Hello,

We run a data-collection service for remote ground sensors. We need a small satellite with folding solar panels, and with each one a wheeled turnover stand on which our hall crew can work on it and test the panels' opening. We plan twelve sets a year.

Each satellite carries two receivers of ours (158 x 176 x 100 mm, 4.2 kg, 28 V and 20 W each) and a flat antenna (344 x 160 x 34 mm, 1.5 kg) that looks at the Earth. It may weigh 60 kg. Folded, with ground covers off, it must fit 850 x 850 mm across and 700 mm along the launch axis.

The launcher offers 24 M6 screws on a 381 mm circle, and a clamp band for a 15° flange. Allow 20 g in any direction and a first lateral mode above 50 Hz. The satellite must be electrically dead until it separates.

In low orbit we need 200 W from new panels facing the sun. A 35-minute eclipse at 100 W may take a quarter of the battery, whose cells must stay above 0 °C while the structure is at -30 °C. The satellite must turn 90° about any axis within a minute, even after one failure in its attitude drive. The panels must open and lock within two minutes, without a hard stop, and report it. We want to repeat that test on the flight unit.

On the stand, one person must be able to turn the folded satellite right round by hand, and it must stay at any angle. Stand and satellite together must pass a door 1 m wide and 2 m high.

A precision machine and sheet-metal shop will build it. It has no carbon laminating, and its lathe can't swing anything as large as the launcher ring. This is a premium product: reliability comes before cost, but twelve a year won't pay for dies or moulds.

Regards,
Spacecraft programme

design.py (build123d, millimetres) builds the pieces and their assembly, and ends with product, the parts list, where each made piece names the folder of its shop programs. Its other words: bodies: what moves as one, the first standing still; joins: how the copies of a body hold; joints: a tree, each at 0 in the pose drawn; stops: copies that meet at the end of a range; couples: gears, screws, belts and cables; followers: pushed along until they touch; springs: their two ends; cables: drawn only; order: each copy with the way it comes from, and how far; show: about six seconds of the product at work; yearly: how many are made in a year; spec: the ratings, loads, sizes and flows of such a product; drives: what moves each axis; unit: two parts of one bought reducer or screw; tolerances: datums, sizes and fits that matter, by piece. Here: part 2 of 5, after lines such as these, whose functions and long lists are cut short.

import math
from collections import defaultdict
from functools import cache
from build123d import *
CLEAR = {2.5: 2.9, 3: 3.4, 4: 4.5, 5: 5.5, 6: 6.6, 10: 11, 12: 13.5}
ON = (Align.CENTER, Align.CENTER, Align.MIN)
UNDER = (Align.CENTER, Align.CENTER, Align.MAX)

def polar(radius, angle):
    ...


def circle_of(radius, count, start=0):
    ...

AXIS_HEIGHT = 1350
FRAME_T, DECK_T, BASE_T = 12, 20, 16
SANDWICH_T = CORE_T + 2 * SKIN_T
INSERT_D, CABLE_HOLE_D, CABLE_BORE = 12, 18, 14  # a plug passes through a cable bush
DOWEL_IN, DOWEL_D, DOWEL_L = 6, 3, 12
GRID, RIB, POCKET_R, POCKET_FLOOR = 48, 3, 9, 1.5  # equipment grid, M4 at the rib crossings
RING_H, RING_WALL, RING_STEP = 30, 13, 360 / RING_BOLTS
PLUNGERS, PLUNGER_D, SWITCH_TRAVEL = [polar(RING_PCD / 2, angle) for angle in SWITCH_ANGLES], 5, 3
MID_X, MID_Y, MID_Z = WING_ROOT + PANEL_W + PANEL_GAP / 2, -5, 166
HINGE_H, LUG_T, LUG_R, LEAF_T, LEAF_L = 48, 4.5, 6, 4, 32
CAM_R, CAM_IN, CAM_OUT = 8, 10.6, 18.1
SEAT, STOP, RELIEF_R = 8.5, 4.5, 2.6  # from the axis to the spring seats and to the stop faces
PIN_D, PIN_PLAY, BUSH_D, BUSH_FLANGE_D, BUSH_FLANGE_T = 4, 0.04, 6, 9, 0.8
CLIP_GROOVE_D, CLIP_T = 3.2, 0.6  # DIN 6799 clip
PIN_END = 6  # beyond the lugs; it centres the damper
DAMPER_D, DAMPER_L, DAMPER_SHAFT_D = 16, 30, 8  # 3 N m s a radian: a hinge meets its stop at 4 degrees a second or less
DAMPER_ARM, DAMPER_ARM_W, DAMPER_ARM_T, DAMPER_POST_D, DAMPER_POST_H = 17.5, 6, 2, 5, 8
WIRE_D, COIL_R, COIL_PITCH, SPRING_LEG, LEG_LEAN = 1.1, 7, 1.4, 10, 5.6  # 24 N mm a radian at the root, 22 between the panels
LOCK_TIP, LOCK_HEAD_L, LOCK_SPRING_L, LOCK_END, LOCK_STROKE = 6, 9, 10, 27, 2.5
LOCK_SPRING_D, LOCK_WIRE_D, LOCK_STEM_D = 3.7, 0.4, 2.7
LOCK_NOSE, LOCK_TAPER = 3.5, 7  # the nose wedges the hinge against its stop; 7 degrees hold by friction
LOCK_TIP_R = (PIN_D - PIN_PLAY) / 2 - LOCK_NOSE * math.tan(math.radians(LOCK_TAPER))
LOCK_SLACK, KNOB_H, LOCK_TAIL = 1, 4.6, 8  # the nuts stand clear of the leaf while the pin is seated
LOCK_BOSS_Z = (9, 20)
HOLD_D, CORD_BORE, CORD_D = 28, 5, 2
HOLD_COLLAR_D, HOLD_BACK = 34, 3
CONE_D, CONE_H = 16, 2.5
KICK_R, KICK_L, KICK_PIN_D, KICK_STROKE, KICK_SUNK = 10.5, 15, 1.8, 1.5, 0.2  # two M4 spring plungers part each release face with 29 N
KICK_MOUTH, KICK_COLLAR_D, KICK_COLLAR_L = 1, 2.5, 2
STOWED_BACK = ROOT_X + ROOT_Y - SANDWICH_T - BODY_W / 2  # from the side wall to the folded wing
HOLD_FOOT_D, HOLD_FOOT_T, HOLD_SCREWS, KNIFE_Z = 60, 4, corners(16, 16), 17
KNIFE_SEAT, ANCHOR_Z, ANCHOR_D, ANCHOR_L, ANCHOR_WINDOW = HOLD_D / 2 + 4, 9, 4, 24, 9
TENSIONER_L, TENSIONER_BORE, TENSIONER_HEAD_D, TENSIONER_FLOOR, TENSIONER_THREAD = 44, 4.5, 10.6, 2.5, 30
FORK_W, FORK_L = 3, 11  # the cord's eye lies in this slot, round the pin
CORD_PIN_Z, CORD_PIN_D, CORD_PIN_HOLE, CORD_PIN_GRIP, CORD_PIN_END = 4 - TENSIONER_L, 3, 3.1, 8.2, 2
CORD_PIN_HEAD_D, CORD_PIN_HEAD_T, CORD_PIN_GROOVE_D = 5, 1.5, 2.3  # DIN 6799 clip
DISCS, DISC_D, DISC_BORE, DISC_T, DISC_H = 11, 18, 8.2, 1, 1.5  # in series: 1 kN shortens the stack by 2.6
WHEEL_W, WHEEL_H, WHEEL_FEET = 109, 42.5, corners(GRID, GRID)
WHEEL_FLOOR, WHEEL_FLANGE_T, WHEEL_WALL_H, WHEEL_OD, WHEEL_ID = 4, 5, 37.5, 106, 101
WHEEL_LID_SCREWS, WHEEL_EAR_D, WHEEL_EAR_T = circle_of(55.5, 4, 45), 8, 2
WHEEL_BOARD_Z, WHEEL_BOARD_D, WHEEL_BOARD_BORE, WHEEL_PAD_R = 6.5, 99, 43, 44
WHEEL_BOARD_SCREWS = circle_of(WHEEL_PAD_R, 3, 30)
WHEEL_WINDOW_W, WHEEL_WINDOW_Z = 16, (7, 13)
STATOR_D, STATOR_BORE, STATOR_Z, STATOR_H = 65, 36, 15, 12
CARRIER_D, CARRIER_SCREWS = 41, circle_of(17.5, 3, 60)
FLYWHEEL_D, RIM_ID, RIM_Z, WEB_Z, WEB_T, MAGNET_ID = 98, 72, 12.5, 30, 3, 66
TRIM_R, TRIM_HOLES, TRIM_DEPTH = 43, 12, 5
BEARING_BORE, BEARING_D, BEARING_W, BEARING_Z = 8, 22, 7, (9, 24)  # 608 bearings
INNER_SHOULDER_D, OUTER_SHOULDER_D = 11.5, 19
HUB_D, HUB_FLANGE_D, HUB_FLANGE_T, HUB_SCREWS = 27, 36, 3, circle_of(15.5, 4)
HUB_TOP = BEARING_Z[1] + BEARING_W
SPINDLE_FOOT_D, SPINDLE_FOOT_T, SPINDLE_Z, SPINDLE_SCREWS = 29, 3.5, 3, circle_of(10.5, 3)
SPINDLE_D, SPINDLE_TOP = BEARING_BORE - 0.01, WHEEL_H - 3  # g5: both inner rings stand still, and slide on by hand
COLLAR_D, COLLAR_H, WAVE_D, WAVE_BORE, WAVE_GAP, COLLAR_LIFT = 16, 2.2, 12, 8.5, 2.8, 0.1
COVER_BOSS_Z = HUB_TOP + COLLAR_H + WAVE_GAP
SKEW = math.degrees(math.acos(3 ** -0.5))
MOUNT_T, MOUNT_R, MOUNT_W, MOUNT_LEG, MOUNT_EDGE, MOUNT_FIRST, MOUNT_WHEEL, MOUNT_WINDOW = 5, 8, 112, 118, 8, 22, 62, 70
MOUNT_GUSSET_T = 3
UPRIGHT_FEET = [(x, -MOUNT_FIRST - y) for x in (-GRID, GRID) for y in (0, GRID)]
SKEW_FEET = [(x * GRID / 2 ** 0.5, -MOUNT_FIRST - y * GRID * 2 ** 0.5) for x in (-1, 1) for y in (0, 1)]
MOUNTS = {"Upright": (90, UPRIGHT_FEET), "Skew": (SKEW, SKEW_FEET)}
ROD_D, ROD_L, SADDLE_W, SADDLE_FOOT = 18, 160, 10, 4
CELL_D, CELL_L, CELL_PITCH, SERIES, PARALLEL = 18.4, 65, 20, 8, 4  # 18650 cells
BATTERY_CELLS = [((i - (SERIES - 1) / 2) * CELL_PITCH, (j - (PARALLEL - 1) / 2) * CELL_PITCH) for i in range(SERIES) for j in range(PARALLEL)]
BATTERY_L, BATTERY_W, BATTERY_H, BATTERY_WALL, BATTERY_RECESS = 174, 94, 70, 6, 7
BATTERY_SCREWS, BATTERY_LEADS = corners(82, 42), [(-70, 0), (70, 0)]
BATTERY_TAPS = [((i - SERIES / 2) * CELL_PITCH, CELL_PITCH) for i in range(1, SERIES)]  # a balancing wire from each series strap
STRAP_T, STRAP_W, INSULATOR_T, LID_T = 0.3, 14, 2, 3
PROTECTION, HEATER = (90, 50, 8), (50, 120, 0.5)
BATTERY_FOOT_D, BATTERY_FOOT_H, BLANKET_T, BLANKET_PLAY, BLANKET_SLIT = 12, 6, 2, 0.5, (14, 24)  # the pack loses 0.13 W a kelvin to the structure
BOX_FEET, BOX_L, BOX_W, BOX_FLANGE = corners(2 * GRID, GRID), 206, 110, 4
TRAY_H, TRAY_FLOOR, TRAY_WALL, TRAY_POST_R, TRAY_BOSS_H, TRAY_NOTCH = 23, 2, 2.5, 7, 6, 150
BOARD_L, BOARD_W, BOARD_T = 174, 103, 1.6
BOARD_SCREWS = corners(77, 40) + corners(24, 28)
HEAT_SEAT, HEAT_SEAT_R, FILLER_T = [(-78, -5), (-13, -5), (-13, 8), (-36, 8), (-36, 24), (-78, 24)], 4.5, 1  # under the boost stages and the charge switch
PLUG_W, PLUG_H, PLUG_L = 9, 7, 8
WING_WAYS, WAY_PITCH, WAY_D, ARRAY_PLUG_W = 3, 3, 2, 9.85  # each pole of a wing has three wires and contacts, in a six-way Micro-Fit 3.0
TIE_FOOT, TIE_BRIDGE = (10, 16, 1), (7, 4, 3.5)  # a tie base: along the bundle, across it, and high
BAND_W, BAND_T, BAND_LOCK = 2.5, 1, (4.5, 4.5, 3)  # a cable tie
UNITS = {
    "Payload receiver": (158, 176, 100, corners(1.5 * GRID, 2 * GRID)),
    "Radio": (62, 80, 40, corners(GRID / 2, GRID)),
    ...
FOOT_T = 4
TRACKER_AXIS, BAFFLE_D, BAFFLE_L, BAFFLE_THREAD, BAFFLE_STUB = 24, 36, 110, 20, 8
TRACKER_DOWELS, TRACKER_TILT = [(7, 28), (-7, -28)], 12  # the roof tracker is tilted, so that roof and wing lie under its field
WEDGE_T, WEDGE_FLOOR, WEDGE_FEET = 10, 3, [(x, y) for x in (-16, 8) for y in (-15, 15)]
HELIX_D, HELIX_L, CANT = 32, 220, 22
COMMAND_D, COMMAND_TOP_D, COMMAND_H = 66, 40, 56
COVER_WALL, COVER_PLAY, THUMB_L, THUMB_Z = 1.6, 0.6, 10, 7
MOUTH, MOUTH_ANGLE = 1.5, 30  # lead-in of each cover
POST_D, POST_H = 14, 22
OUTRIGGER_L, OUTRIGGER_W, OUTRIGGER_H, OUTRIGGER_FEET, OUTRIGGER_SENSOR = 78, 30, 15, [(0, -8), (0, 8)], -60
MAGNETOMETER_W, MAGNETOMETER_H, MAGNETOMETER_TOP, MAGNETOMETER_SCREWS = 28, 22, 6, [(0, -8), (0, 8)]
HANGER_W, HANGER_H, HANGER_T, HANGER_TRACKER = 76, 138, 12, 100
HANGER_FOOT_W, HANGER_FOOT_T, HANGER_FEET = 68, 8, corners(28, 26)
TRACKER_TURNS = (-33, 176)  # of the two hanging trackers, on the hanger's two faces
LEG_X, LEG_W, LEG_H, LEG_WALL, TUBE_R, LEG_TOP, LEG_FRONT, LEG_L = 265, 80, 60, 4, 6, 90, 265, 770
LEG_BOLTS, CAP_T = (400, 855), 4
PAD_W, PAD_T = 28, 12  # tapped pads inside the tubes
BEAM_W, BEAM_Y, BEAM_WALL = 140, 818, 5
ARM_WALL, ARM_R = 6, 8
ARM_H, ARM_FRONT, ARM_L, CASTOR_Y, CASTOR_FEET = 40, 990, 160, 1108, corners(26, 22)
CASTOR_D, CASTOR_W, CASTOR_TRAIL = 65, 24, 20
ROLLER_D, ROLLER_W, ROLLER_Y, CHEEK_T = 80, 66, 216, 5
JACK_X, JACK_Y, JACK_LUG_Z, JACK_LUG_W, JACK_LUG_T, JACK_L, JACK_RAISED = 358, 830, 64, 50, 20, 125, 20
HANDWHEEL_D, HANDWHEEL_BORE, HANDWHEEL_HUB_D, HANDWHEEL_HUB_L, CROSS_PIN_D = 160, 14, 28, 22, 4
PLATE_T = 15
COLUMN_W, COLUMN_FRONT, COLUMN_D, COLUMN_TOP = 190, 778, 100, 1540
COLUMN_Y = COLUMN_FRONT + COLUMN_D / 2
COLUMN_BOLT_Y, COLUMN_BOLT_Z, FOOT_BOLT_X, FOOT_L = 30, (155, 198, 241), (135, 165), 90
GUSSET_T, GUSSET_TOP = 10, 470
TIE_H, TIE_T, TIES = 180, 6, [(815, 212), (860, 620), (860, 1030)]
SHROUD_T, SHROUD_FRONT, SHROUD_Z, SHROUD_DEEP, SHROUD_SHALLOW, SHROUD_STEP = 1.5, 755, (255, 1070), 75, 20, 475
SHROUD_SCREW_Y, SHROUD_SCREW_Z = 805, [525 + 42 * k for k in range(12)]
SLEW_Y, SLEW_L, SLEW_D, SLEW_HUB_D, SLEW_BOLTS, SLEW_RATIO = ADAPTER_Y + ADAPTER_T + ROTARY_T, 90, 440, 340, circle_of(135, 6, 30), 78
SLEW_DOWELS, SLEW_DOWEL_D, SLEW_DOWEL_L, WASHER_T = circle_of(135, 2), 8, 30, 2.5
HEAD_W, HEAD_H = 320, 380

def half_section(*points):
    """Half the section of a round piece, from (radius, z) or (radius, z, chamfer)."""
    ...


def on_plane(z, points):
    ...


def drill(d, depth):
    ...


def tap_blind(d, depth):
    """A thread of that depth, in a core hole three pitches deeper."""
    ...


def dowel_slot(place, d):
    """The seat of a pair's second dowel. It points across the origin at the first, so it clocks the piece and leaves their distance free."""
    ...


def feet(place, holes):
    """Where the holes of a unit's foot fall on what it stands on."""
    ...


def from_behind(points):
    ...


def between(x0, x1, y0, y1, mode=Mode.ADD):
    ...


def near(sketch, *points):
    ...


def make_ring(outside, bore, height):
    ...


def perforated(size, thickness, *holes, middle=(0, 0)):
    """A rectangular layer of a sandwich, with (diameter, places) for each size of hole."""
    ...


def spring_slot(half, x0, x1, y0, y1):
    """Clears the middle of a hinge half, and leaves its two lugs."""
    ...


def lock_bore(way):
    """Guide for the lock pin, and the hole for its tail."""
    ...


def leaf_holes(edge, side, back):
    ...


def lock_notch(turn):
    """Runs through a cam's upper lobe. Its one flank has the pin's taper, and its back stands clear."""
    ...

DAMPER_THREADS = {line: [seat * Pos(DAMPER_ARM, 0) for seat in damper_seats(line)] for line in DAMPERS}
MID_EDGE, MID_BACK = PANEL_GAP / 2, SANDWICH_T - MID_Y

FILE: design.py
@cache
def make_cam_leaf():
    """Cam half of a mid hinge, round the edge of the outer panel."""
    back, end = MID_BACK + LEAF_T, MID_EDGE + LEAF_L
    with BuildPart() as leaf:
        with BuildSketch():
            relief = (STOP, math.sqrt((CAM_R + RELIEF_R) ** 2 - STOP ** 2))
            Polygon((0, 0), polar(CAM_R, -20), (MID_EDGE, SEAT), (MID_EDGE, MID_BACK), (end, MID_BACK), (end, back), (STOP, back), relief, align=None)
            Circle(CAM_R)
            with Locations(relief):
                Circle(RELIEF_R, mode=Mode.SUBTRACT)
        extrude(amount=CAM_OUT, both=True)
        spring_slot(CAM_IN, -CAM_R, MID_EDGE, -CAM_R, SEAT)
        Hole(BUSH_D / 2)
        extrude(lock_notch(90), CAM_OUT - CAM_IN, mode=Mode.SUBTRACT)
        leaf_holes(MID_EDGE, 1, back)
        with Locations(DAMPER_THREADS["mid"][0]):
            tap_blind(2.5, 7.5)
    return leaf.part


@cache
def make_lock_leaf():
    """Lock half of a mid hinge, round the edge of the inner panel. Its rib is the stop."""
    back, end = MID_BACK + LEAF_T, MID_EDGE + LEAF_L
    with BuildPart() as leaf:
        with BuildSketch():
            Polygon((-end, MID_BACK), (-MID_EDGE, MID_BACK), (-MID_EDGE, SEAT), polar(LUG_R, 210), (LUG_R, 0), (STOP, SEAT), (STOP, back), (-end, back), align=None)
            Circle(LUG_R)
        extrude(amount=HINGE_H / 2, both=True)
        spring_slot(HINGE_H / 2 - LUG_T, -MID_EDGE, LUG_R, -LUG_R, SEAT)
        with BuildSketch(Plane.XZ.offset(-back)):
            between(-STOP, STOP, *LOCK_BOSS_Z)
        extrude(amount=back - LOCK_END)
        Hole(PIN_D / 2)
        lock_bore((0, 1, 0))
        leaf_holes(MID_EDGE, -1, back)
        with Locations(DAMPER_THREADS["mid"][1]):
            tap_blind(2.5, 7.5)
    return leaf.part


@cache
def make_hinge_pin():
    r, groove, half = (PIN_D - PIN_PLAY) / 2, CLIP_GROOVE_D / 2, HINGE_H / 2 + 0.1
    upper = [(r, half), (groove, half), (groove, half + CLIP_T + 0.05), (r, half + CLIP_T + 0.05), (r, half + PIN_END, 0.3), (0, half + PIN_END)]
    with BuildPart() as pin:
        revolve(half_section(*[(p[0], -p[1], *p[2:]) for p in reversed(upper)], *upper), Axis.Z)
    return pin.part


@cache
def make_hinge_bush():  # pressed in with 0.02 of interference; the lug over its flange keeps it in
    r, length = BUSH_D / 2 + 0.01, CAM_OUT - CAM_IN - 0.5
    with BuildPart() as bush:
        revolve(half_section((PIN_D / 2, -length), (r, -length, 0.3), (r, 0), (BUSH_FLANGE_D / 2, 0), (BUSH_FLANGE_D / 2, BUSH_FLANGE_T), (PIN_D / 2, BUSH_FLANGE_T)), Axis.Z)
    return bush.part


@cache
def make_spring_arbor():
    r, half = COIL_R - WIRE_D / 2 - 0.75, CAM_IN - 0.2
    with BuildPart() as arbor:
        revolve(half_section((PIN_D / 2 + 0.1, -half), (r, -half, 0.5), (r, half, 0.5), (PIN_D / 2 + 0.1, half)), Axis.Z)
    return arbor.part


def spring_path(turns):
    """Centre line of a torsion spring as fitted: tip, coil, tip. The legs lean out to their seats."""
    wound = turns - 2 * LEG_LEAN / 360
    coil = Pos(0, 0, -wound * COIL_PITCH / 2) * Rot(0, 0, LEG_LEAN - 90) * Edge.make_helix(COIL_PITCH, wound * COIL_PITCH, COIL_R)
    first, last = (Vector((coil % end).X, (coil % end).Y).normalized() * SPRING_LEG for end in (0, 1))
    return coil @ 0 - first, coil, coil @ 1 + last


@cache
def make_torsion_spring(turns):
    first, coil, last = spring_path(turns)
    with BuildPart() as spring:
        with BuildSketch(Plane(coil @ 0, z_dir=coil % 0)) as wire:
            Circle(WIRE_D / 2)
        sweep(wire.sketch, coil, is_frenet=True)
        for face, leg in zip(spring.faces().filter_by(GeomType.PLANE).sort_by(Axis.Z), (first - coil @ 0, last - coil @ 1)):
            extrude(face, SPRING_LEG, leg.normalized())
    return spring.part


@cache
def make_lock_pin():  # from its tapered nose at z = 0 to its M2 tail
    r, guide, end = (PIN_D - PIN_PLAY) / 2, LOCK_HEAD_L + LOCK_SPRING_L - LOCK_STROKE, LOCK_END - LOCK_TIP + LOCK_TAIL
    with BuildPart() as pin:
        revolve(half_section((0, 0), (LOCK_TIP_R, 0, 0.3), (r, LOCK_NOSE), (r, LOCK_HEAD_L), (LOCK_STEM_D / 2, LOCK_HEAD_L), (LOCK_STEM_D / 2, guide), (1, guide), (1, end, 0.2), (0, end)), Axis.Z)
    return pin.part


@cache
def make_lock_spring():
    return make_ring(LOCK_SPRING_D, LOCK_SPRING_D - 2 * LOCK_WIRE_D, LOCK_SPRING_L)


@cache
def make_open_switch():  # the open leaf presses its plunger in by 1 mm of 1.5
    with BuildPart() as switch:
        revolve(half_section((0, -10), (1, -10), (1, -9), (2, -9), (2, 0), (3.5, 0), (3.5, 6), (0, 6)), Axis.Z)
    return switch.part


def damper_arm(hub):
    with BuildSketch() as arm:
        Circle(hub / 2)
        with Locations((DAMPER_ARM / 2, 0)):
            SlotCenterToCenter(DAMPER_ARM, DAMPER_ARM_W)
        with Locations((DAMPER_ARM, 0)):
            Circle(CLEAR[2.5] / 2, mode=Mode.SUBTRACT)
    return arm.sketch


@cache
def make_damper_case():
    with BuildPart() as case:
        extrude(damper_arm(DAMPER_D), DAMPER_ARM_T)
        Cylinder(DAMPER_D / 2, DAMPER_L, align=ON)
        chamfer(case.edges().group_by(Axis.Z)[-1], 1)
        Cylinder(DAMPER_SHAFT_D / 2 + 0.05, DAMPER_L - 4, align=ON, mode=Mode.SUBTRACT)
    return case.part


@cache
def make_damper_rotor():  # its shaft turns on the end of the hinge pin
    with BuildPart() as rotor:
        extrude(damper_arm(DAMPER_SHAFT_D), DAMPER_ARM_T)
        Cylinder(DAMPER_SHAFT_D / 2, DAMPER_L, align=ON)
        Cylinder(PIN_D / 2, PIN_END, align=ON, mode=Mode.SUBTRACT)
        Cone(PIN_D / 2 + 0.3, PIN_D / 2, 0.3, align=ON, mode=Mode.SUBTRACT)
    return rotor.part


# ---- Hold-down: a cord through nesting cones clamps the folded wing until a hot knife cuts it ----

def cone(z, way, play=0.0):
    """The 45 degree cone or cup of a hold-down face at z, from its rim to the cord's bore."""
    r = CONE_D / 2 - play
    return [(r, z), (r - CONE_H + play, z + way * (CONE_H - play)), (CORD_BORE / 2, z + way * (CONE_H - play))]


BUSH_BACK = -SANDWICH_T - HOLD_BACK
BUSH_OUTSIDE = [(HOLD_COLLAR_D / 2, BUSH_BACK, 0.5), (HOLD_COLLAR_D / 2, -SANDWICH_T), (HOLD_D / 2, -SANDWICH_T), (HOLD_D / 2, -MID_Y, 0.5)]
KICK_SEATS = {face: [Plane((x, y, z - out * KICK_SUNK), z_dir=(0, 0, out)).location for x, y in circle_of(KICK_R, 2, start)]
              for face, z, out, start in (("front", -MID_Y, 1, 0), ("back", BUSH_BACK, -1, 90))}


@cache
def make_inner_bush():  # all release faces are hard anodised; those that meet this bush also carry a dry lubricant
    with BuildPart() as bush:
        revolve(half_section(*cone(BUSH_BACK, 1)[::-1], *BUSH_OUTSIDE, *cone(-MID_Y, 1, 0.1)), Axis.Z)
        with Locations(*KICK_SEATS["front"], *KICK_SEATS["back"]):
            Hole(4 / 2)
    return bush.part


@cache
def make_kick_case():
    mouth, bore, floor = KICK_PIN_D / 2 + 0.03, KICK_COLLAR_D / 2 + 0.03, -KICK_MOUTH - KICK_COLLAR_L - KICK_STROKE
    with BuildPart() as case:
        revolve(half_section((0, -KICK_L), (2, -KICK_L, 0.4), (2, 0, 0.4), (mouth, 0), (mouth, -KICK_MOUTH), (bore, -KICK_MOUTH), (bore, floor), (0, floor)), Axis.Z)
        with BuildSketch(Plane.XY.offset(-KICK_L)) as socket:
            RegularPolygon(1, 6, major_radius=False)
        extrude(socket.sketch, 2, mode=Mode.SUBTRACT)
    return case.part


@cache
def make_kick_pin():
    r, collar, foot = KICK_PIN_D / 2, KICK_COLLAR_D / 2, -KICK_MOUTH - KICK_COLLAR_L
    with BuildPart() as pin:
        revolve(half_section((0, foot), (collar, foot), (collar, -KICK_MOUTH), (r, -KICK_MOUTH), (r, KICK_STROKE, 0.4), (0, KICK_STROKE)), Axis.Z)
    return pin.part


@cache
def make_outer_bush():  # its counterbore catches the tensioner's head when the cord is cut
    bore, ledge = 8.4 / 2, BUSH_BACK + TENSIONER_FLOOR
    rim, floor, _ = cone(-MID_Y, -1)
    with BuildPart() as bush:
        revolve(half_section((bore, BUSH_BACK), *BUSH_OUTSIDE, rim, floor, (floor[0], ledge), (bore, ledge)), Axis.Z)
    return bush.part


@cache
def make_tensioner():  # a hollow M8 rod: the cord's spliced eye is drawn up through it into the fork, and the pin slips through the eye
    bore, head = TENSIONER_BORE / 2, TENSIONER_HEAD_D / 2
    with BuildPart() as rod:
        revolve(half_section((bore, -TENSIONER_L), (4, -TENSIONER_L, 0.8), (4, 0), (head, 0), (head, 2.5, 0.3), (bore, 2.5, 0.5)), Axis.Z)
        with BuildSketch(Plane.YZ) as fork:
            with Locations((0, -TENSIONER_L)):
                SlotOverall(2 * FORK_L, FORK_W, rotation=90)
        extrude(fork.sketch, head, both=True, mode=Mode.SUBTRACT)
        with Locations(Plane((0, 0, CORD_PIN_Z), z_dir=(0, 1, 0))):
            Hole(CORD_PIN_HOLE / 2)
    return rod.part


@cache
def make_cord_pin():  # from under its head; it is held while the tensioner's nut is turned
    r, head, groove, far = CORD_PIN_D / 2, CORD_PIN_HEAD_D / 2, CORD_PIN_GROOVE_D / 2, -CORD_PIN_GRIP - CLIP_T - 0.05
    with BuildPart() as pin:
        revolve(half_section((0, far - CORD_PIN_END), (r, far - CORD_PIN_END, 0.5), (r, far), (groove, far), (groove, -CORD_PIN_GRIP), (r, -CORD_PIN_GRIP),
                             (r, 0), (head, 0), (head, CORD_PIN_HEAD_T), (0, CORD_PIN_HEAD_T)), Axis.Z)
    return pin.part


@cache
def make_disc_spring():  # free, as it stands once the cord is cut
    inside, outside, land = DISC_BORE / 2, DISC_D / 2, 0.4
    with BuildPart() as disc:
        revolve(half_section((inside, DISC_H - DISC_T), (outside - land, 0), (outside, 0), (outside, DISC_T), (inside + land, DISC_H), (inside, DISC_H)), Axis.Z)
    return disc.part


@cache
def make_hold_down_base():  # a new cord is hitched round the anchor pin through the window, with the base in place
    top, r = STOWED_BACK - HOLD_BACK, HOLD_D / 2
    with BuildPart() as base:
        revolve(half_section((CORD_BORE / 2, 0), (HOLD_FOOT_D / 2, 0), (HOLD_FOOT_D / 2, HOLD_FOOT_T, 0.5), (r, HOLD_FOOT_T), (r, top, 0.5), *cone(top, 1, 0.1)), Axis.Z)
        with on_plane(0, HOLD_SCREWS):
            Hole(CLEAR[4] / 2)
        with Locations(Plane((0, 0, KNIFE_Z), z_dir=(0, 1, 0))):
            Hole(6 / 2)
        with Locations(Plane((0, 0, ANCHOR_Z), z_dir=(0, 1, 0))):
            Hole(ANCHOR_D / 2)
        with Locations(Plane((0, 0, ANCHOR_Z), z_dir=(1, 0, 0))):
            Hole(ANCHOR_WINDOW / 2)
    return base.part


@cache
def make_hot_knife():  # its sprung blade rests on the cord; a lock nut keeps the edge square to it
    edge = 1 - KNIFE_SEAT
    with BuildPart() as knife:
        revolve(half_section((0, -12), (3, -12), (3, 0), (5, 0), (5, 14), (0, 14)), Axis.Z)
        with BuildSketch(Plane.YZ):
            Polygon((0, edge), (0.5, edge + 1.5), (0.5, -12), (-0.5, -12), (-0.5, edge + 1.5), align=None)
        extrude(amount=1.8, both=True)
    return knife.part


@cache
def make_edge_stop():
    with BuildPart() as stop:
        revolve(half_section((CLEAR[4] / 2, 0), (8, 0), (8, STOWED_BACK, 1), (4, STOWED_BACK), (4, 12), (CLEAR[4] / 2, 12)), Axis.Z)
    return stop.part


# ---- Reaction wheel: most of its pieces share the housing's origin ----

def wheel_outline():
    with BuildSketch() as outline:
        Circle(WHEEL_OD / 2)
        with Locations(*WHEEL_LID_SCREWS):
            Circle(WHEEL_EAR_D / 2)
        fillet([v for v in outline.vertices() if abs(v.Y) > 1 and abs(math.hypot(v.X, v.Y) - WHEEL_OD / 2) < 0.01], 5.5)
    return outline.sketch


@cache
def make_wheel_housing():
    with BuildPart() as housing:
        with BuildSketch():
            RectangleRounded(WHEEL_W, WHEEL_W, 6)
        extrude(amount=WHEEL_FLANGE_T)
        extrude(wheel_outline(), WHEEL_WALL_H)
        with Locations((0, 0, WHEEL_WALL_H)):
            drill(WHEEL_ID, WHEEL_WALL_H - WHEEL_FLOOR)
        with Locations((0, 0, WHEEL_FLOOR)):
            drill(SPINDLE_FOOT_D, WHEEL_FLOOR - SPINDLE_Z)
        with BuildSketch() as pads:
            Circle(WHEEL_ID / 2 + 1)
            Circle(WHEEL_ID / 2, mode=Mode.SUBTRACT)
            with PolarLocations(WHEEL_PAD_R + 3.5, 3, 30):
                SlotOverall(14, 7)
            Circle(WHEEL_ID / 2 + 1, mode=Mode.INTERSECT)
            fillet([v for v in pads.vertices() if abs(v.Y) > 1 and abs(math.hypot(v.X, v.Y) - WHEEL_ID / 2) < 0.01], 5.2)
        extrude(amount=WHEEL_BOARD_Z)
        with on_plane(0, WHEEL_BOARD_SCREWS):
            Hole(2.5 / 2)
        with on_plane(0, WHEEL_FEET):
            Hole(CLEAR[4] / 2)
        with on_plane(WHEEL_WALL_H, WHEEL_LID_SCREWS):
            tap_blind(3, 8)
        with Locations(*[Plane((x, y, 0), z_dir=(0, 0, -1)) for x, y in SPINDLE_SCREWS + CARRIER_SCREWS]):
            CounterSinkHole(CLEAR[3] / 2, 1.12 * 3, counter_sink_angle=90)
        with BuildSketch(Plane.XZ.offset(-WHEEL_W / 2)):
            with Locations((0, sum(WHEEL_WINDOW_Z) / 2)):
                SlotOverall(WHEEL_WINDOW_W, WHEEL_WINDOW_Z[1] - WHEEL_WINDOW_Z[0])
        extrude(amount=6, mode=Mode.SUBTRACT)
    return housing.part


@cache
def make_wheel_cover():  # its boss holds the spindle's upper end and seats the preload spring
    with BuildPart() as cover:
        extrude(Pos(0, 0, WHEEL_WALL_H) * wheel_outline(), WHEEL_EAR_T)
        with Locations((0, 0, COVER_BOSS_Z)):
            Cylinder(WHEEL_ID / 2 - 0.05, WHEEL_H - COVER_BOSS_Z, align=ON)
        with Locations((0, 0, WHEEL_H - 1.5)):
            drill(WHEEL_ID - 4, WHEEL_H)
        with Locations((0, 0, COVER_BOSS_Z)):
            Cylinder(COLLAR_D / 2, WHEEL_H - COVER_BOSS_Z, align=ON)
        with Locations((0, 0, SPINDLE_TOP)):
            drill(BEARING_BORE, WHEEL_H)
        with Locations((0, 0, WHEEL_H)):
            CounterSinkHole(CLEAR[4] / 2, 1.12 * 4, counter_sink_angle=90)
        with on_plane(WHEEL_H, WHEEL_LID_SCREWS):
            Hole(CLEAR[3] / 2)
    return cover.part


@cache
def make_wheel_spindle():  # solid, and held at both ends; its flange centres the stator carrier
    foot, shoulder, r, level = SPINDLE_FOOT_D / 2 - 0.01, INNER_SHOULDER_D / 2, SPINDLE_D / 2, SPINDLE_Z + SPINDLE_FOOT_T
    with BuildPart() as spindle:
        revolve(half_section((0, SPINDLE_Z), (foot, SPINDLE_Z, 0.3), (foot, level, 0.3), (shoulder, level), (shoulder, BEARING_Z[0]), (r, BEARING_Z[0]),
                             (r, SPINDLE_TOP, 0.5), (0, SPINDLE_TOP)), Axis.Z)
        with on_plane(level, SPINDLE_SCREWS):
            drill(3, SPINDLE_FOOT_T)
        with Locations((0, 0, SPINDLE_TOP)):
            tap_blind(4, 6.5)
    return spindle.part

@cache
def make_stator_carrier():  # it unscrews with the stator, and frees the board
    bore, seat, top = SPINDLE_FOOT_D / 2, STATOR_BORE / 2 - 0.03, STATOR_Z + STATOR_H
    with BuildPart() as carrier:
        revolve(half_section((bore, WHEEL_FLOOR, 0.3), (CARRIER_D / 2, WHEEL_FLOOR), (CARRIER_D / 2, STATOR_Z), (seat, STATOR_Z), (seat, top, 0.5), (bore, top)), Axis.Z)
        with Locations(*[Plane((x, y, WHEEL_FLOOR), z_dir=(0, 0, -1)) for x, y in CARRIER_SCREWS]):
            tap_blind(3, 7.5)
    return carrier.part


@cache
def make_wheel_hub():
    bottom, flange, lip = BEARING_Z[0] - 1.5, HUB_TOP - HUB_FLANGE_T, OUTER_SHOULDER_D / 2
    with BuildPart() as hub:
        revolve(half_section((lip, bottom), (HUB_D / 2, bottom, 0.5), (HUB_D / 2, flange), (HUB_FLANGE_D / 2 - 0.015, flange), (HUB_FLANGE_D / 2 - 0.015, HUB_TOP, 0.3),
                             (BEARING_D / 2, HUB_TOP, 0.3), (BEARING_D / 2, BEARING_Z[0]), (lip, BEARING_Z[0])), Axis.Z)
        with on_plane(HUB_TOP, HUB_SCREWS):
            drill(2.5, HUB_FLANGE_T)
    return hub.part


TRIM_SEATS = [[Plane((x, y, z), z_dir=(0, 0, out)).location for x, y in circle_of(TRIM_R, TRIM_HOLES)] for z, out in ((RIM_Z, -1), (WEB_Z + WEB_T, 1))]


@cache
def make_flywheel():  # its rim is the motor's back iron, with trim holes in both faces; its web clamps the bearings' outer rings
    ledge, top, bore = STATOR_Z + STATOR_H, WEB_Z + WEB_T, OUTER_SHOULDER_D / 2
    with BuildPart() as wheel:
        revolve(half_section((RIM_ID / 2, RIM_Z, 0.5), (FLYWHEEL_D / 2, RIM_Z, 0.5), (FLYWHEEL_D / 2, top, 0.5), (bore, top), (bore, HUB_TOP), (HUB_FLANGE_D / 2, HUB_TOP),
                             (HUB_FLANGE_D / 2, WEB_Z), (RIM_ID / 2 - 2, WEB_Z), (RIM_ID / 2 - 2, ledge), (RIM_ID / 2, ledge)), Axis.Z)
        with on_plane(top, HUB_SCREWS):
            Hole(CLEAR[2.5] / 2)
        with Locations(*TRIM_SEATS[0], *TRIM_SEATS[1]):
            tap_blind(3, TRIM_DEPTH)
    return wheel.part


@cache
def make_bearing_spacer():  # faced to suit the measured bearings, so that the web nips their outer rings
    return make_ring(BEARING_D - 0.06, OUTER_SHOULDER_D, BEARING_Z[1] - BEARING_Z[0] - BEARING_W)


@cache
def make_preload_collar():  # a cup for the spring; its rim meets the cover when launch lifts the rotor
    bore, nose, cup, rim = BEARING_BORE / 2 + 0.05, INNER_SHOULDER_D / 2, WAVE_D / 2 + 0.2, COLLAR_H + WAVE_GAP - COLLAR_LIFT
    with BuildPart() as collar:
        revolve(half_section((bore, 0), (nose, 0), (nose, 0.8), (COLLAR_D / 2, 0.8), (COLLAR_D / 2, rim), (cup, rim), (cup, COLLAR_H), (bore, COLLAR_H)), Axis.Z)
    return collar.part


@cache
def make_wheel_board():
    with BuildPart() as board:
        add(make_ring(WHEEL_BOARD_D, WHEEL_BOARD_BORE, BOARD_T))
        with on_plane(0, WHEEL_BOARD_SCREWS):
            Hole(2.7 / 2)
    return board.part


def leg_plane(angle):
    """The inner face of a bent mount's leg, from the end of the bend."""
    return Pos(0, 0, MOUNT_T + MOUNT_R) * Rot(angle, 0, 0) * Pos(0, 0, -MOUNT_R)


def bent_mount(width, leg, angle, foot_holes, leg_holes, window=None):
    """A plate whose foot lies along -y and whose leg is bent up by the angle."""
    foot = MOUNT_EDGE - min(y for _, y in foot_holes)
    with BuildPart() as mount:
        with BuildSketch() as flat:
            between(-width / 2, width / 2, -foot, 0)
            fillet(flat.vertices().group_by(Axis.Y)[0], 5)
            with Locations(*foot_holes):
                Circle(CLEAR[4] / 2, mode=Mode.SUBTRACT)
        extrude(amount=MOUNT_T)
        revolve(mount.faces().sort_by(Axis.Y)[-1], Axis((0, 0, MOUNT_T + MOUNT_R), (1, 0, 0)), angle)
        with BuildSketch(leg_plane(angle)) as raised:
            between(-width / 2, width / 2, 0, leg)
            fillet(raised.vertices().group_by(Axis.Y)[-1], 5)
            with Locations(*leg_holes):
                Circle(4 / 2, mode=Mode.SUBTRACT)
            if window:
                with Locations((0, MOUNT_WHEEL)):
                    Circle(window / 2, mode=Mode.SUBTRACT)
        extrude(amount=-MOUNT_T)
    return mount.part


@cache
def make_upright_mount():
    return bent_mount(MOUNT_W, MOUNT_LEG, 90, UPRIGHT_FEET, feet(Pos(0, MOUNT_WHEEL), WHEEL_FEET), MOUNT_WINDOW)


@cache
def make_skew_mount():
    return bent_mount(MOUNT_W, MOUNT_LEG, SKEW, SKEW_FEET, feet(Pos(0, MOUNT_WHEEL), WHEEL_FEET), MOUNT_WINDOW)


@cache
def make_mount_gusset(name):  # welded from outside to the edges of foot and leg, along their middles
    angle, holes = MOUNTS[name]
    toe, middle = min(y for _, y in holes), MOUNT_T / 2
    tip = (leg_plane(angle) * Pos(0, MOUNT_LEG - MOUNT_EDGE, -middle)).position
    heel = (MOUNT_R + middle) * math.tan(math.radians(angle / 2)), middle
    with BuildPart() as gusset:
        with BuildSketch() as side:
            Polygon((toe, middle), heel, (tip.Y, tip.Z), Vector(tip.Y, tip.Z) + polar(10, angle + 90), (toe, middle + 10), align=None)
            fillet(near(side, heel), MOUNT_R + middle)
        extrude(amount=MOUNT_GUSSET_T)
    return gusset.part


# ---- Magnetic rods, battery and electronics ----

@cache
def make_magnetic_rod():
    with BuildPart() as rod:
        with Locations((0, 0, ROD_D / 2)):
            Cylinder(ROD_D / 2, ROD_L, rotation=(0, 90, 0))
    return rod.part


@cache
def make_rod_saddle():  # its profile lies in XY, with the feet on y = 0
    half = GRID / 2 + 5
    with BuildPart() as saddle:
        with BuildSketch() as side:
            between(-half, half, 0, SADDLE_FOOT)
            between(-ROD_D / 2 - 3, ROD_D / 2 + 3, 0, ROD_D / 2)
            with Locations((0, ROD_D / 2)):
                Circle(ROD_D / 2 + 3)
            between(-half, half, -5, 0, Mode.SUBTRACT)
            fillet(near(side, (-ROD_D / 2 - 3, SADDLE_FOOT), (ROD_D / 2 + 3, SADDLE_FOOT)), 4.5)
            between(-ROD_D / 2, ROD_D / 2, 0, ROD_D / 2, Mode.SUBTRACT)
            with Locations((0, ROD_D / 2)):
                Circle(ROD_D / 2, mode=Mode.SUBTRACT)
        extrude(amount=SADDLE_W / 2, both=True)
        with Locations(*[Plane((x, SADDLE_FOOT, 0), z_dir=(0, 1, 0)) for x in (-GRID / 2, GRID / 2)]):
            drill(CLEAR[4], SADDLE_FOOT)
    return saddle.part


def battery_recess(less=0.0):
    with BuildSketch() as recess:
        RectangleRounded(BATTERY_L - 2 * (BATTERY_WALL + less), BATTERY_W - 2 * (BATTERY_WALL + less), 11 - less)
    return recess.sketch


@cache
def make_battery_block():
    with BuildPart() as block:
        with BuildSketch():
            RectangleRounded(BOX_L, BOX_W, 7)
        extrude(amount=BOX_FLANGE)
        with BuildSketch():
            RectangleRounded(BATTERY_L, BATTERY_W, 5)
        extrude(amount=BATTERY_H)
        extrude(battery_recess(), BATTERY_RECESS, mode=Mode.SUBTRACT)
        extrude(Pos(0, 0, BATTERY_H) * battery_recess(), -BATTERY_RECESS, mode=Mode.SUBTRACT)
        with on_plane(0, BATTERY_CELLS):
            Hole(CELL_D / 2 + 0.2)
        with on_plane(0, BATTERY_TAPS[::2]):
            Hole(6 / 2)
        with on_plane(0, BOX_FEET):
            Hole(CLEAR[4] / 2)
        with on_plane(BATTERY_H, BATTERY_SCREWS):
            tap_blind(3, 8)
    return block.part


@cache
def make_battery_cell():
    with BuildPart() as cell:
        revolve(half_section((0, 0), (CELL_D / 2, 0, 0.4), (CELL_D / 2, CELL_L - 1.2, 0.4), (3.3, CELL_L - 1.2), (3.3, CELL_L), (0, CELL_L)), Axis.Z)
    return cell.part


@cache
def make_cell_strap(columns):
    with BuildPart() as strap:
        with BuildSketch():
            RectangleRounded((columns - 1) * CELL_PITCH + STRAP_W, (PARALLEL - 1) * CELL_PITCH + STRAP_W, 4)
            if columns == 2:
                with Locations((0, 0), (0, -CELL_PITCH)):
                    Circle(4, mode=Mode.SUBTRACT)
        extrude(amount=STRAP_T)
    return strap.part


@cache
def make_battery_insulator():
    with BuildPart() as sheet:
        extrude(battery_recess(0.3), INSULATOR_T)
    return sheet.part


@cache
def make_battery_lid():
    with BuildPart() as lid:
        with BuildSketch():
            RectangleRounded(BATTERY_L, BATTERY_W, 5)
            with Locations(*BATTERY_SCREWS):
                Circle(CLEAR[3] / 2, mode=Mode.SUBTRACT)
            with Locations(*BATTERY_LEADS):
                Circle(8 / 2, mode=Mode.SUBTRACT)
            with Locations(*BATTERY_TAPS):
                Circle(4 / 2, mode=Mode.SUBTRACT)
        extrude(amount=LID_T)
    return lid.part


@cache
def make_battery_foot():
    return make_ring(BATTERY_FOOT_D, CLEAR[4], BATTERY_FOOT_H)


@cache
def make_battery_mat():  # it lies on the base plate, between the feet
    with BuildPart() as mat:
        with BuildSketch():
            Rectangle(BOX_L, BOX_W)
            with Locations(*BOX_FEET):
                Rectangle(BATTERY_FOOT_D + 2, BATTERY_FOOT_D + 2, mode=Mode.SUBTRACT)
        extrude(amount=BLANKET_T)
    return mat.part


@cache
def make_battery_blanket():  # a hood, taped to the base plate; the slit in its hem is taped shut round the leads
    height, (width, rise) = BATTERY_FOOT_H + BATTERY_H + LID_T + PROTECTION[2] + BLANKET_PLAY, BLANKET_SLIT
    with BuildPart() as hood:
        for wall, mode in ((BLANKET_T, Mode.ADD), (0, Mode.SUBTRACT)):
            with BuildSketch():
                RectangleRounded(BOX_L + 2 * (BLANKET_PLAY + wall), BOX_W + 2 * (BLANKET_PLAY + wall), 7 + wall)
            extrude(amount=height + wall, mode=mode)
        with BuildSketch(Plane.YZ.offset(BOX_L / 2 + BLANKET_PLAY)):
            SlotOverall(2 * rise, width, rotation=90)
        extrude(amount=BLANKET_T, mode=Mode.SUBTRACT)
    return hood.part


@cache
def make_slab(length, width, height):
    """A flat bought unit that is bonded on."""
    with BuildPart() as slab:
        Box(length, width, height, align=ON)
    return slab.part


def heat_seat():
    with BuildSketch() as seat:
        Polygon(*HEAT_SEAT, align=None)
        fillet(seat.vertices(), HEAT_SEAT_R)
    return seat.sketch


@cache
def make_gap_filler():  # it cures in place, and so doesn't bend the board
    with BuildPart() as filler:
        extrude(heat_seat(), FILLER_T)
    return filler.part


@cache
def make_tray():  # the plugs go in through its two notches; the raised seat takes the power board's heat to the base plate
    with BuildPart() as tray:
        with BuildSketch():
            RectangleRounded(BOX_L, BOX_W, 7)
        extrude(amount=TRAY_H)
        with BuildSketch(Plane.XY.offset(TRAY_FLOOR)) as room:
            Rectangle(BOX_L - 2 * TRAY_WALL, BOX_W - 2 * TRAY_WALL)
            with Locations(*BOX_FEET):
                Rectangle(2 * TRAY_POST_R, 2 * TRAY_POST_R, mode=Mode.SUBTRACT)
            fillet(room.vertices(), 4.2)
        extrude(amount=TRAY_H, mode=Mode.SUBTRACT)
        with Locations((0, 0, TRAY_BOSS_H + BOARD_T)):
            Box(TRAY_NOTCH, BOX_W, TRAY_H, align=ON, mode=Mode.SUBTRACT)
        extrude(heat_seat(), TRAY_BOSS_H - FILLER_T)
        with on_plane(0, BOARD_SCREWS):
            Cylinder(3.5, TRAY_BOSS_H, align=ON)
            Hole(3 / 2)
        with on_plane(0, BOX_FEET):
            Hole(CLEAR[4] / 2)
    return tray.part


@cache
def make_plug():
    with BuildPart() as plug:
        Box(PLUG_W, PLUG_H, PLUG_L, align=ON)
        chamfer(plug.edges().group_by(Axis.Z)[-1], 0.8)
        Hole(2.4)
    return plug.part


@cache
def make_array_plug():  # what stands out of a six-way Micro-Fit 3.0 socket
    with BuildPart() as plug:
        Box(ARRAY_PLUG_W, PLUG_H, PLUG_L, align=ON)
        with GridLocations(WAY_PITCH, WAY_PITCH, WING_WAYS, 2):
            Hole(WAY_D / 2)
    return plug.part


@cache
def make_tie_base():  # the bundle lies along x on the bridge, and the tie passes under it
    with BuildPart() as base:
        Box(*TIE_FOOT, align=ON)
        Box(*TIE_BRIDGE, align=ON)
        with BuildSketch(Plane.XZ):
            between(-BAND_W / 2 - 0.25, BAND_W / 2 + 0.25, TIE_FOOT[2], TIE_BRIDGE[2] - BAND_T)
        extrude(amount=TIE_BRIDGE[1], both=True, mode=Mode.SUBTRACT)
    return base.part


@cache
def make_cable_tie(bundle):  # closed round a bundle of that diameter and the base's bridge, with its tail cut off
    _, width, top = TIE_BRIDGE
    r, corner = bundle / 2, (width / 2, -bundle / 2 - (BAND_T if bundle > width else 0))  # where the band leaves the bridge
    touch = polar(r, math.degrees(math.atan2(corner[1], corner[0]) + math.acos(r / math.hypot(*corner))))
    with BuildPart() as tie:
        with BuildSketch(Plane.YZ.shift_origin((0, 0, top + r))) as band:
            Circle(r)
            between(-width / 2, width / 2, -r - BAND_T, -r)
            Polygon(corner, touch, *from_behind([touch, corner]), align=None)
            held = band.sketch_local
            offset(amount=BAND_T)
            add(held, mode=Mode.SUBTRACT)
        extrude(amount=BAND_W / 2, both=True)
        with Locations((0, 0, top + bundle + BAND_T / 2)):
            Box(*BAND_LOCK, align=ON)
    return tie.part


@cache
def make_tray_lid():
    with BuildPart() as lid:
        with BuildSketch():
            RectangleRounded(BOX_L, BOX_W, 7)
            with Locations(*BOX_FEET):
                Circle(CLEAR[4] / 2, mode=Mode.SUBTRACT)
        extrude(amount=LID_T)
    return lid.part


@cache
def make_tray_board():
    return perforated((BOARD_L, BOARD_W), BOARD_T, (3.2, BOARD_SCREWS))


# ---- Bought units and what stands outside the body ----

def unit_foot(holes, length=0, width=0):
    with BuildSketch() as foot:
        RectangleRounded(max(length, 2 * max(x for x, _ in holes) + 12), max(width, 2 * max(y for _, y in holes) + 12), 4)
        with Locations(*holes):
            Circle(CLEAR[4] / 2, mode=Mode.SUBTRACT)
    return foot.sketch


def canted():
    return Pos(0, 0, FOOT_T) * Rot(0, CANT, 0)


@cache
def make_unit(name):
    """A cased unit on its foot, with what marks its kind."""
    length, width, height, holes = UNITS[name]
    with BuildPart() as unit:
        extrude(unit_foot(holes, length or COMMAND_D + 6, width), FOOT_T)
        if height:
            with BuildSketch():
                RectangleRounded(length, width, 2)
            extrude(amount=height)
        if name in ("Payload receiver", "Radio", "Gyro", "Navigation receiver"):
            with Locations((0, 0, height)):
                with GridLocations(0, width / 2, 1, 2):
                    Box(22, 8, 6, align=ON)  # micro-D sockets
        elif name == "Separation switch":
            Cylinder(PLUNGER_D / 2, BASE_T + RING_H + SWITCH_TRAVEL, align=UNDER)  # closed; the launcher presses the plunger in and opens it
        elif name in ("Wing socket", "Umbilical socket"):
            Cylinder(CABLE_HOLE_D / 2 - 0.2, SANDWICH_T + 2, align=UNDER)
        elif name == "Sun sensor":
            with Locations((0, 0, height)):
                drill(8, 1)
        elif name == "Star tracker":  # it looks along -x
            with Locations(Plane((-length / 2, 0, TRACKER_AXIS), z_dir=(-1, 0, 0))):
                drill(BAFFLE_THREAD, BAFFLE_STUB + 2)
            with on_plane(FOOT_T, TRACKER_DOWELS[:1]):
                drill(DOWEL_D, FOOT_T)
            extrude(dowel_slot(TRACKER_DOWELS[1], DOWEL_D), FOOT_T, mode=Mode.SUBTRACT)  # it is ordered with a pin hole and a slot
        elif name == "Helix antenna":
            Cylinder(HELIX_D / 2, HELIX_L, align=ON)
        elif name == "Command antenna":
            with Locations(canted() * Pos(0, 0, -14)):
                Cone(COMMAND_D / 2, COMMAND_TOP_D / 2, COMMAND_H + 4, align=ON)
                Cylinder(COMMAND_TOP_D / 2, COMMAND_H + 14, align=ON)
            split(bisect_by=Plane.XY)
        elif name == "Whip antenna":
            with Locations(Pos(0, 0, 6) * Rot(0, 84, 0), Pos(0, 0, 6) * Rot(0, 0, 25) * Rot(0, 88, 0)):
                Cylinder(2, 135, align=ON)
    return unit.part


@cache
def make_baffle():  # screws into the tracker, with an M20 x 1 thread
    r = BAFFLE_D / 2
    with BuildPart() as baffle:
        revolve(half_section((7, -BAFFLE_STUB), (BAFFLE_THREAD / 2, -BAFFLE_STUB, 0.6), (BAFFLE_THREAD / 2, -2), (9.2, -2), (9.2, 0), (r, 0), (r, BAFFLE_L, 0.5),
                             (r - 1.5, BAFFLE_L), (r - 1.5, 65), (r - 3.5, 65), (r - 3.5, 30), (r - 5.5, 30), (r - 5.5, 5), (7, 5)), Axis.Z)
    return baffle.part


def thumb_seat(grip, z=THUMB_Z):
    """Where the head of a cover's thumb screw lies when its tip bears on the tube."""
    return Plane((0, grip / 2 + THUMB_L, z), z_dir=(0, 1, 0)).location


def finish_cover(shell, grip, mouth=0, z=THUMB_Z):  # the lead-in, and the boss for the thumb screw
    bore = (grip + COVER_PLAY) / 2
    with BuildPart() as cover:
        add(shell)
        with Locations((0, 0, mouth)):
            Cone(bore + MOUTH, bore, MOUTH / math.tan(math.radians(MOUTH_ANGLE)), align=ON, mode=Mode.SUBTRACT)
        with Locations(thumb_seat(grip, z) * Pos(0, 0, -2)):
            Cylinder(4, THUMB_L - 3, align=UNDER)
            drill(4, 4.5)
            drill(CLEAR[3], THUMB_L)
    return cover.part


def lofted_cover(grip, rows, neck=14):
    """A thin cover that slips over a tube along +z. Rows: (z, radius, offset of the middle along y)."""
    with BuildPart() as cover:
        for less, stop, mode in ((0, 0, Mode.ADD), (1.25 * COVER_WALL, COVER_WALL, Mode.SUBTRACT)):
            sections = []
            for z, r, y in rows[bool(less):]:
                with BuildSketch(Plane.XY.offset(min(z, rows[-1][0] - stop)), mode=Mode.PRIVATE) as section:
                    with Locations((0, y)):
                        Circle(r - less)
                sections.append(section.sketch)
            loft(sections, mode=mode)
        Cylinder((grip + COVER_PLAY) / 2, rows[1][0] + neck / 2, align=ON, mode=Mode.SUBTRACT)
    return finish_cover(cover.part, grip)


@cache
def make_red_cover():
    return lofted_cover(BAFFLE_D, [(0, 21, 0), (22, 22, 0), (50, 26, -4), (80, 32, -11), (110, 37, -16), (135, 37, -22), (158, 30, -29), (174, 19, -33), (182, 9, -35)])


@cache
def make_grey_cover():
    return lofted_cover(BAFFLE_D, [(0, 21, 0), (16, 23, 0), (32, 31, 0), (50, 39, 0), (72, 43, 0), (98, 41, 0), (122, 34, 0), (143, 25, 0), (155, 13, 0)])


@cache
def make_cone_cover():
    r, grip, length, wide = HELIX_D / 2 + 3, (HELIX_D + COVER_PLAY) / 2, 195, 65
    with BuildPart() as cover:
        revolve(half_section((grip, 0), (r, 0), (r, 20), (wide, length, 3), (0, length), (0, length - COVER_WALL), (wide - 2.5, length - COVER_WALL, 2), (grip, 25)), Axis.Z)
    return finish_cover(cover.part, HELIX_D)


@cache
def make_antenna_cap():
    grip = (COMMAND_TOP_D + COVER_PLAY) / 2
    with BuildPart() as cap:
        revolve(half_section((grip, -9), (grip + 2.5, -9), (grip + 2.5, 2.5, 1.5), (0, 2.5), (0, 0), (grip, 0)), Axis.Z)
    return finish_cover(cap.part, COMMAND_TOP_D, -9, -4.5)


@cache
def make_sighting_post():
    with BuildPart() as post:
        revolve(half_section((0, -8), (2, -8, 0.4), (2, -1.5), (1.5, -1.5), (1.5, 0), (POST_D / 2, 0), (POST_D / 2, 8), (3, POST_H), (0, POST_H)), Axis.Z)
    return post.part


@cache
def make_outrigger():
    with BuildPart() as arm:
        with BuildSketch():
            with Locations((12 - OUTRIGGER_L / 2, 0)):
                RectangleRounded(OUTRIGGER_L, OUTRIGGER_W, 3)
        extrude(amount=OUTRIGGER_H)
        with Locations((-OUTRIGGER_L / 2 - 18, 0, 0)):
            Box(OUTRIGGER_L, OUTRIGGER_W, MAGNETOMETER_TOP, align=ON, mode=Mode.SUBTRACT)
        with on_plane(OUTRIGGER_H, OUTRIGGER_FEET):
            CounterBoreHole(CLEAR[4] / 2, 4, 6)
        with on_plane(OUTRIGGER_H, feet(Pos(OUTRIGGER_SENSOR, 0), MAGNETOMETER_SCREWS)):
            CounterBoreHole(CLEAR[3] / 2, 3.25, 4)
    return arm.part


@cache
def make_magnetometer():
    with BuildPart() as sensor:
        Box(MAGNETOMETER_W, MAGNETOMETER_W, MAGNETOMETER_H, align=UNDER)
        with on_plane(0, MAGNETOMETER_SCREWS):
            drill(3, 7)
    return sensor.part


ON_WEDGE, HANGER_FACE = Pos(0, 0, WEDGE_T) * Rot(0, TRACKER_TILT, 0), Pos(0, -HANGER_T / 2) * Rot(90, 0, 0) * Pos(0, HANGER_TRACKER)
HUNG_TRACKERS = [HANGER_FACE * Rot(0, 0, TRACKER_TURNS[0]), HANGER_FACE * Pos(0, 0, -HANGER_T) * Rot(0, 0, TRACKER_TURNS[1]) * Rot(180, 0, 0)]


def tracker_holes(place):
    for d, holes in ((4, UNITS["Star tracker"][3]), (DOWEL_D, TRACKER_DOWELS)):
        with Locations(*[place * Pos(*p) for p in holes]):
            Hole(d / 2)


@cache
def make_tracker_wedge():
    length, width, _, holes = UNITS["Star tracker"]
    with BuildPart() as wedge:
        with BuildSketch():
            RectangleRounded(length, 2 * holes[0][1] + 12, 4)
        extrude(amount=2 * WEDGE_T)
        with on_plane(2 * WEDGE_T, WEDGE_FEET):
            CounterBoreHole(CLEAR[4] / 2, 4, 2 * WEDGE_T - WEDGE_FLOOR)
        split(bisect_by=Plane(ON_WEDGE), keep=Keep.BOTTOM)
        tracker_holes(ON_WEDGE)
    return wedge.part


@cache
def make_tracker_hanger():
    with BuildPart() as hanger:
        with BuildSketch(Plane.YZ) as side:
            between(-HANGER_FOOT_W / 2, HANGER_FOOT_W / 2, 0, HANGER_FOOT_T)
            between(-HANGER_T / 2, HANGER_T / 2, 0, HANGER_H)
            fillet(near(side, (-HANGER_T / 2, HANGER_FOOT_T), (HANGER_T / 2, HANGER_FOOT_T)), 10.5)
        extrude(amount=HANGER_W / 2, both=True)
        with on_plane(HANGER_FOOT_T, HANGER_FEET):
            drill(CLEAR[4], HANGER_FOOT_T)
        for place in HUNG_TRACKERS:
            tracker_holes(place)
    return hanger.part


# ---- Stand: tubes lie along x, plates in XY ----

def box_tube(width, height, wall, length, radius=TUBE_R):
    with BuildPart() as tube:
        with BuildSketch(Plane.YZ):
            RectangleRounded(width, height, radius)
            RectangleRounded(width - 2 * wall, height - 2 * wall, radius - wall, mode=Mode.SUBTRACT)
        extrude(amount=length)
    return tube.part


@cache
def make_leg():
    with BuildPart() as leg:
        add(box_tube(LEG_W, LEG_H, LEG_WALL, LEG_L))
        with on_plane(LEG_H / 2, [(y - LEG_FRONT, 0) for y in LEG_BOLTS]):
            drill(CLEAR[10], LEG_WALL)
    return leg.part


BEAM_L = 2 * LEG_X - LEG_W
BEAM_BOLTS = [(side * x, COLUMN_Y + dy) for side in (-1, 1) for x in FOOT_BOLT_X for dy in (-COLUMN_BOLT_Y, COLUMN_BOLT_Y)]


@cache
def make_cross_beam():
    with BuildPart() as beam:
        add(box_tube(BEAM_W, LEG_H, BEAM_WALL, BEAM_L))
        with on_plane(LEG_H / 2, [(x + BEAM_L / 2, y - BEAM_Y) for x, y in BEAM_BOLTS]):
            drill(CLEAR[10], BEAM_WALL)
    return beam.part


@cache
def make_castor_arm():
    with BuildPart() as arm:
        add(box_tube(LEG_W, ARM_H, ARM_WALL, ARM_L, ARM_R))
        with on_plane(ARM_WALL - ARM_H / 2, feet(Pos(CASTOR_Y - ARM_FRONT, 0), CASTOR_FEET)):
            drill(6, ARM_WALL)
    return arm.part


@cache
def make_tapped_pad():
    return perforated((PAD_W, PAD_W), PAD_T, (10, [(0, 0)]))


@cache
def make_end_cap(height):
    with BuildPart() as cap:
        with BuildSketch():
            RectangleRounded(LEG_W, height, 2)
        extrude(amount=CAP_T)
    return cap.part


@cache
def make_roller_cheek():  # about the roller's axle, +x toward the leg
    rear, top = LEG_FRONT - CAP_T - ROLLER_Y, LEG_TOP - ROLLER_D / 2
    with BuildPart() as cheek:
        with BuildSketch() as side:
            Polygon((rear, top), (0, top), (-28, 18), (-28, -20), (10, -20), (rear, top - LEG_H), align=None)
            fillet(near(side, (0, top), (-28, 18), (-28, -20)), 18)
            Circle(CLEAR[12] / 2, mode=Mode.SUBTRACT)
        extrude(amount=CHEEK_T)
    return cheek.part


@cache
def make_roller():
    with BuildPart() as roller:
        revolve(half_section((10.05, -ROLLER_W / 2), (ROLLER_D / 2, -ROLLER_W / 2, 3), (ROLLER_D / 2, ROLLER_W / 2, 3), (10.05, ROLLER_W / 2)), Axis.Z)
    return roller.part


@cache
def make_roller_axle():
    half = LEG_W / 2 - CHEEK_T
    with BuildPart() as axle:
        revolve(half_section((6.2, -half), (13, -half), (13, -ROLLER_W / 2 - 0.1), (10, -ROLLER_W / 2 - 0.1), (10, ROLLER_W / 2 + 0.1), (13, ROLLER_W / 2 + 0.1), (13, half), (6.2, half)), Axis.Z)
    return axle.part


CASTOR_AXLE = Pos(CASTOR_TRAIL, 0, LEG_TOP - CASTOR_D / 2) * Rot(90, 0, 0)


@cache
def make_castor_plate():  # +z toward the floor
    with BuildPart() as plate:
        with BuildSketch():
            RectangleRounded(66, 58, 5)
            with Locations(*CASTOR_FEET):
                Circle(CLEAR[6] / 2, mode=Mode.SUBTRACT)
        extrude(amount=3)
        revolve(half_section((0, 3), (22, 3), (22, 9), (8, 9), (8, 20.1), (12, 20.1), (12, 22), (0, 22)), Axis.Z)
    return plate.part


@cache
def make_castor_fork():
    with BuildPart() as fork:
        revolve(half_section((8.05, 9.05), (22, 9.05), (22, 20), (8.05, 20)), Axis.Z)
        for y in (CASTOR_W / 2 + 0.2, -CASTOR_W / 2 - 3.2):
            with BuildSketch(Plane.XZ.offset(y)):
                Polygon((-15, 15), (15, 15), (CASTOR_TRAIL + 10, LEG_TOP - 25), (CASTOR_TRAIL - 8, LEG_TOP - 25), align=None)
            extrude(amount=3)
        with Locations(CASTOR_AXLE):
            Cylinder(4, CASTOR_W + 8)
    return fork.part


@cache
def make_castor_wheel():
    with BuildPart() as wheel:
        revolve(half_section((4.05, -CASTOR_W / 2), (CASTOR_D / 2, -CASTOR_W / 2, 3), (CASTOR_D / 2, CASTOR_W / 2, 3), (4.05, CASTOR_W / 2)), Axis.Z)
    return wheel.part


@cache
def make_jack_lug():  # about the jack, +x away from the leg
    with BuildPart() as lug:
        with BuildSketch() as plan:
            between(LEG_X + LEG_W / 2 - JACK_X, JACK_LUG_W / 2, -JACK_LUG_W / 2, JACK_LUG_W / 2)
            fillet(plan.vertices().group_by(Axis.X)[-1], 8)
            Circle(20 / 2, mode=Mode.SUBTRACT)
        extrude(amount=JACK_LUG_T)
    return lug.part


def cross_hole(z):
    with Locations(Plane((0, 0, z), z_dir=(0, 1, 0))):
        Hole(CROSS_PIN_D / 2)


SPIGOT_R = HANDWHEEL_BORE / 2 - 0.02


@cache
def make_jack_screw():
    with BuildPart() as screw:
        revolve(half_section((0, 0), (10, 0, 2), (10, JACK_L, 2), (SPIGOT_R, JACK_L), (SPIGOT_R, JACK_L + HANDWHEEL_HUB_L, 1), (0, JACK_L + HANDWHEEL_HUB_L)), Axis.Z)
        cross_hole(JACK_L + 7)
    return screw.part


@cache
def make_handwheel():
    rim, level = HANDWHEEL_D / 2 - 6, HANDWHEEL_HUB_L - 4
    with BuildPart() as wheel:
        Cylinder(HANDWHEEL_HUB_D / 2, HANDWHEEL_HUB_L, align=ON)
        with Locations((0, 0, level)):
            Torus(rim, 6)
            with PolarLocations(rim / 2, 3):
                Box(rim, 10, 6)
        with Locations((rim, 0, level)):
            Cylinder(4.5, 12, align=ON)
        with Locations((rim, 0, level + 10)):
            Cone(7, 9, 62, align=ON)
        Hole(HANDWHEEL_BORE / 2)
        cross_hole(7)
    return wheel.part


HEAD_Y = SLEW_Y + SLEW_L + PLATE_T
COLUMN_BOLTS = [(COLUMN_Y + dy, z) for dy in (-COLUMN_BOLT_Y, COLUMN_BOLT_Y) for z in COLUMN_BOLT_Z]


@cache
def make_upright():  # x and y are the stand's y and z
    rear, neck = COLUMN_FRONT + COLUMN_D, AXIS_HEIGHT - HEAD_H / 2
    with BuildPart() as upright:
        with BuildSketch() as side:
            Polygon((COLUMN_FRONT, LEG_TOP), (rear, LEG_TOP), (rear, COLUMN_TOP), (HEAD_Y, COLUMN_TOP), (HEAD_Y, neck), (COLUMN_FRONT, SHROUD_Z[1] + 10), align=None)
            fillet(near(side, (rear, COLUMN_TOP), (COLUMN_FRONT, SHROUD_Z[1] + 10)), 40)
            with Locations(*COLUMN_BOLTS):
                Circle(10 / 2, mode=Mode.SUBTRACT)
            with Locations(*[(SHROUD_SCREW_Y, z) for z in SHROUD_SCREW_Z]):
                Circle(5 / 2, mode=Mode.SUBTRACT)
        extrude(amount=PLATE_T)
    return upright.part


@cache
def make_column_tie():
    return perforated((COLUMN_W - 2 * PLATE_T, TIE_H), TIE_T)


@cache
def make_head_plate():
    with BuildPart() as plate:
        with BuildSketch():
            RectangleRounded(HEAD_W, HEAD_H, 40)
            Circle(50, mode=Mode.SUBTRACT)
            with Locations(*SLEW_BOLTS):
                Circle(CLEAR[12] / 2, mode=Mode.SUBTRACT)
            with Locations(*SLEW_DOWELS):
                Circle(SLEW_DOWEL_D / 2, mode=Mode.SUBTRACT)
        extrude(amount=PLATE_T)
    return plate.part


FOOT_HOLES = [(x - COLUMN_W / 2 - FOOT_L / 2, dy) for x in FOOT_BOLT_X for dy in (-COLUMN_BOLT_Y, COLUMN_BOLT_Y)]
GUSSET_H = GUSSET_TOP - LEG_TOP - PLATE_T
CHEEK_HOLES = [(y - COLUMN_Y, z - GUSSET_TOP + GUSSET_H / 2) for y, z in COLUMN_BOLTS]


@cache
def make_foot_plate():
    return perforated((FOOT_L, COLUMN_D), PLATE_T, (CLEAR[10], FOOT_HOLES))


@cache
def make_foot_cheek():
    return perforated((COLUMN_D, GUSSET_H), GUSSET_T, (CLEAR[10], CHEEK_HOLES))

@cache
def make_gusset():
    with BuildPart() as gusset:
        with BuildSketch():
            Polygon((0, 0), (FOOT_L - GUSSET_T, 0), (FOOT_L - GUSSET_T, 15), (15, GUSSET_H), (0, GUSSET_H), align=None)
        extrude(amount=GUSSET_T)
    return gusset.part
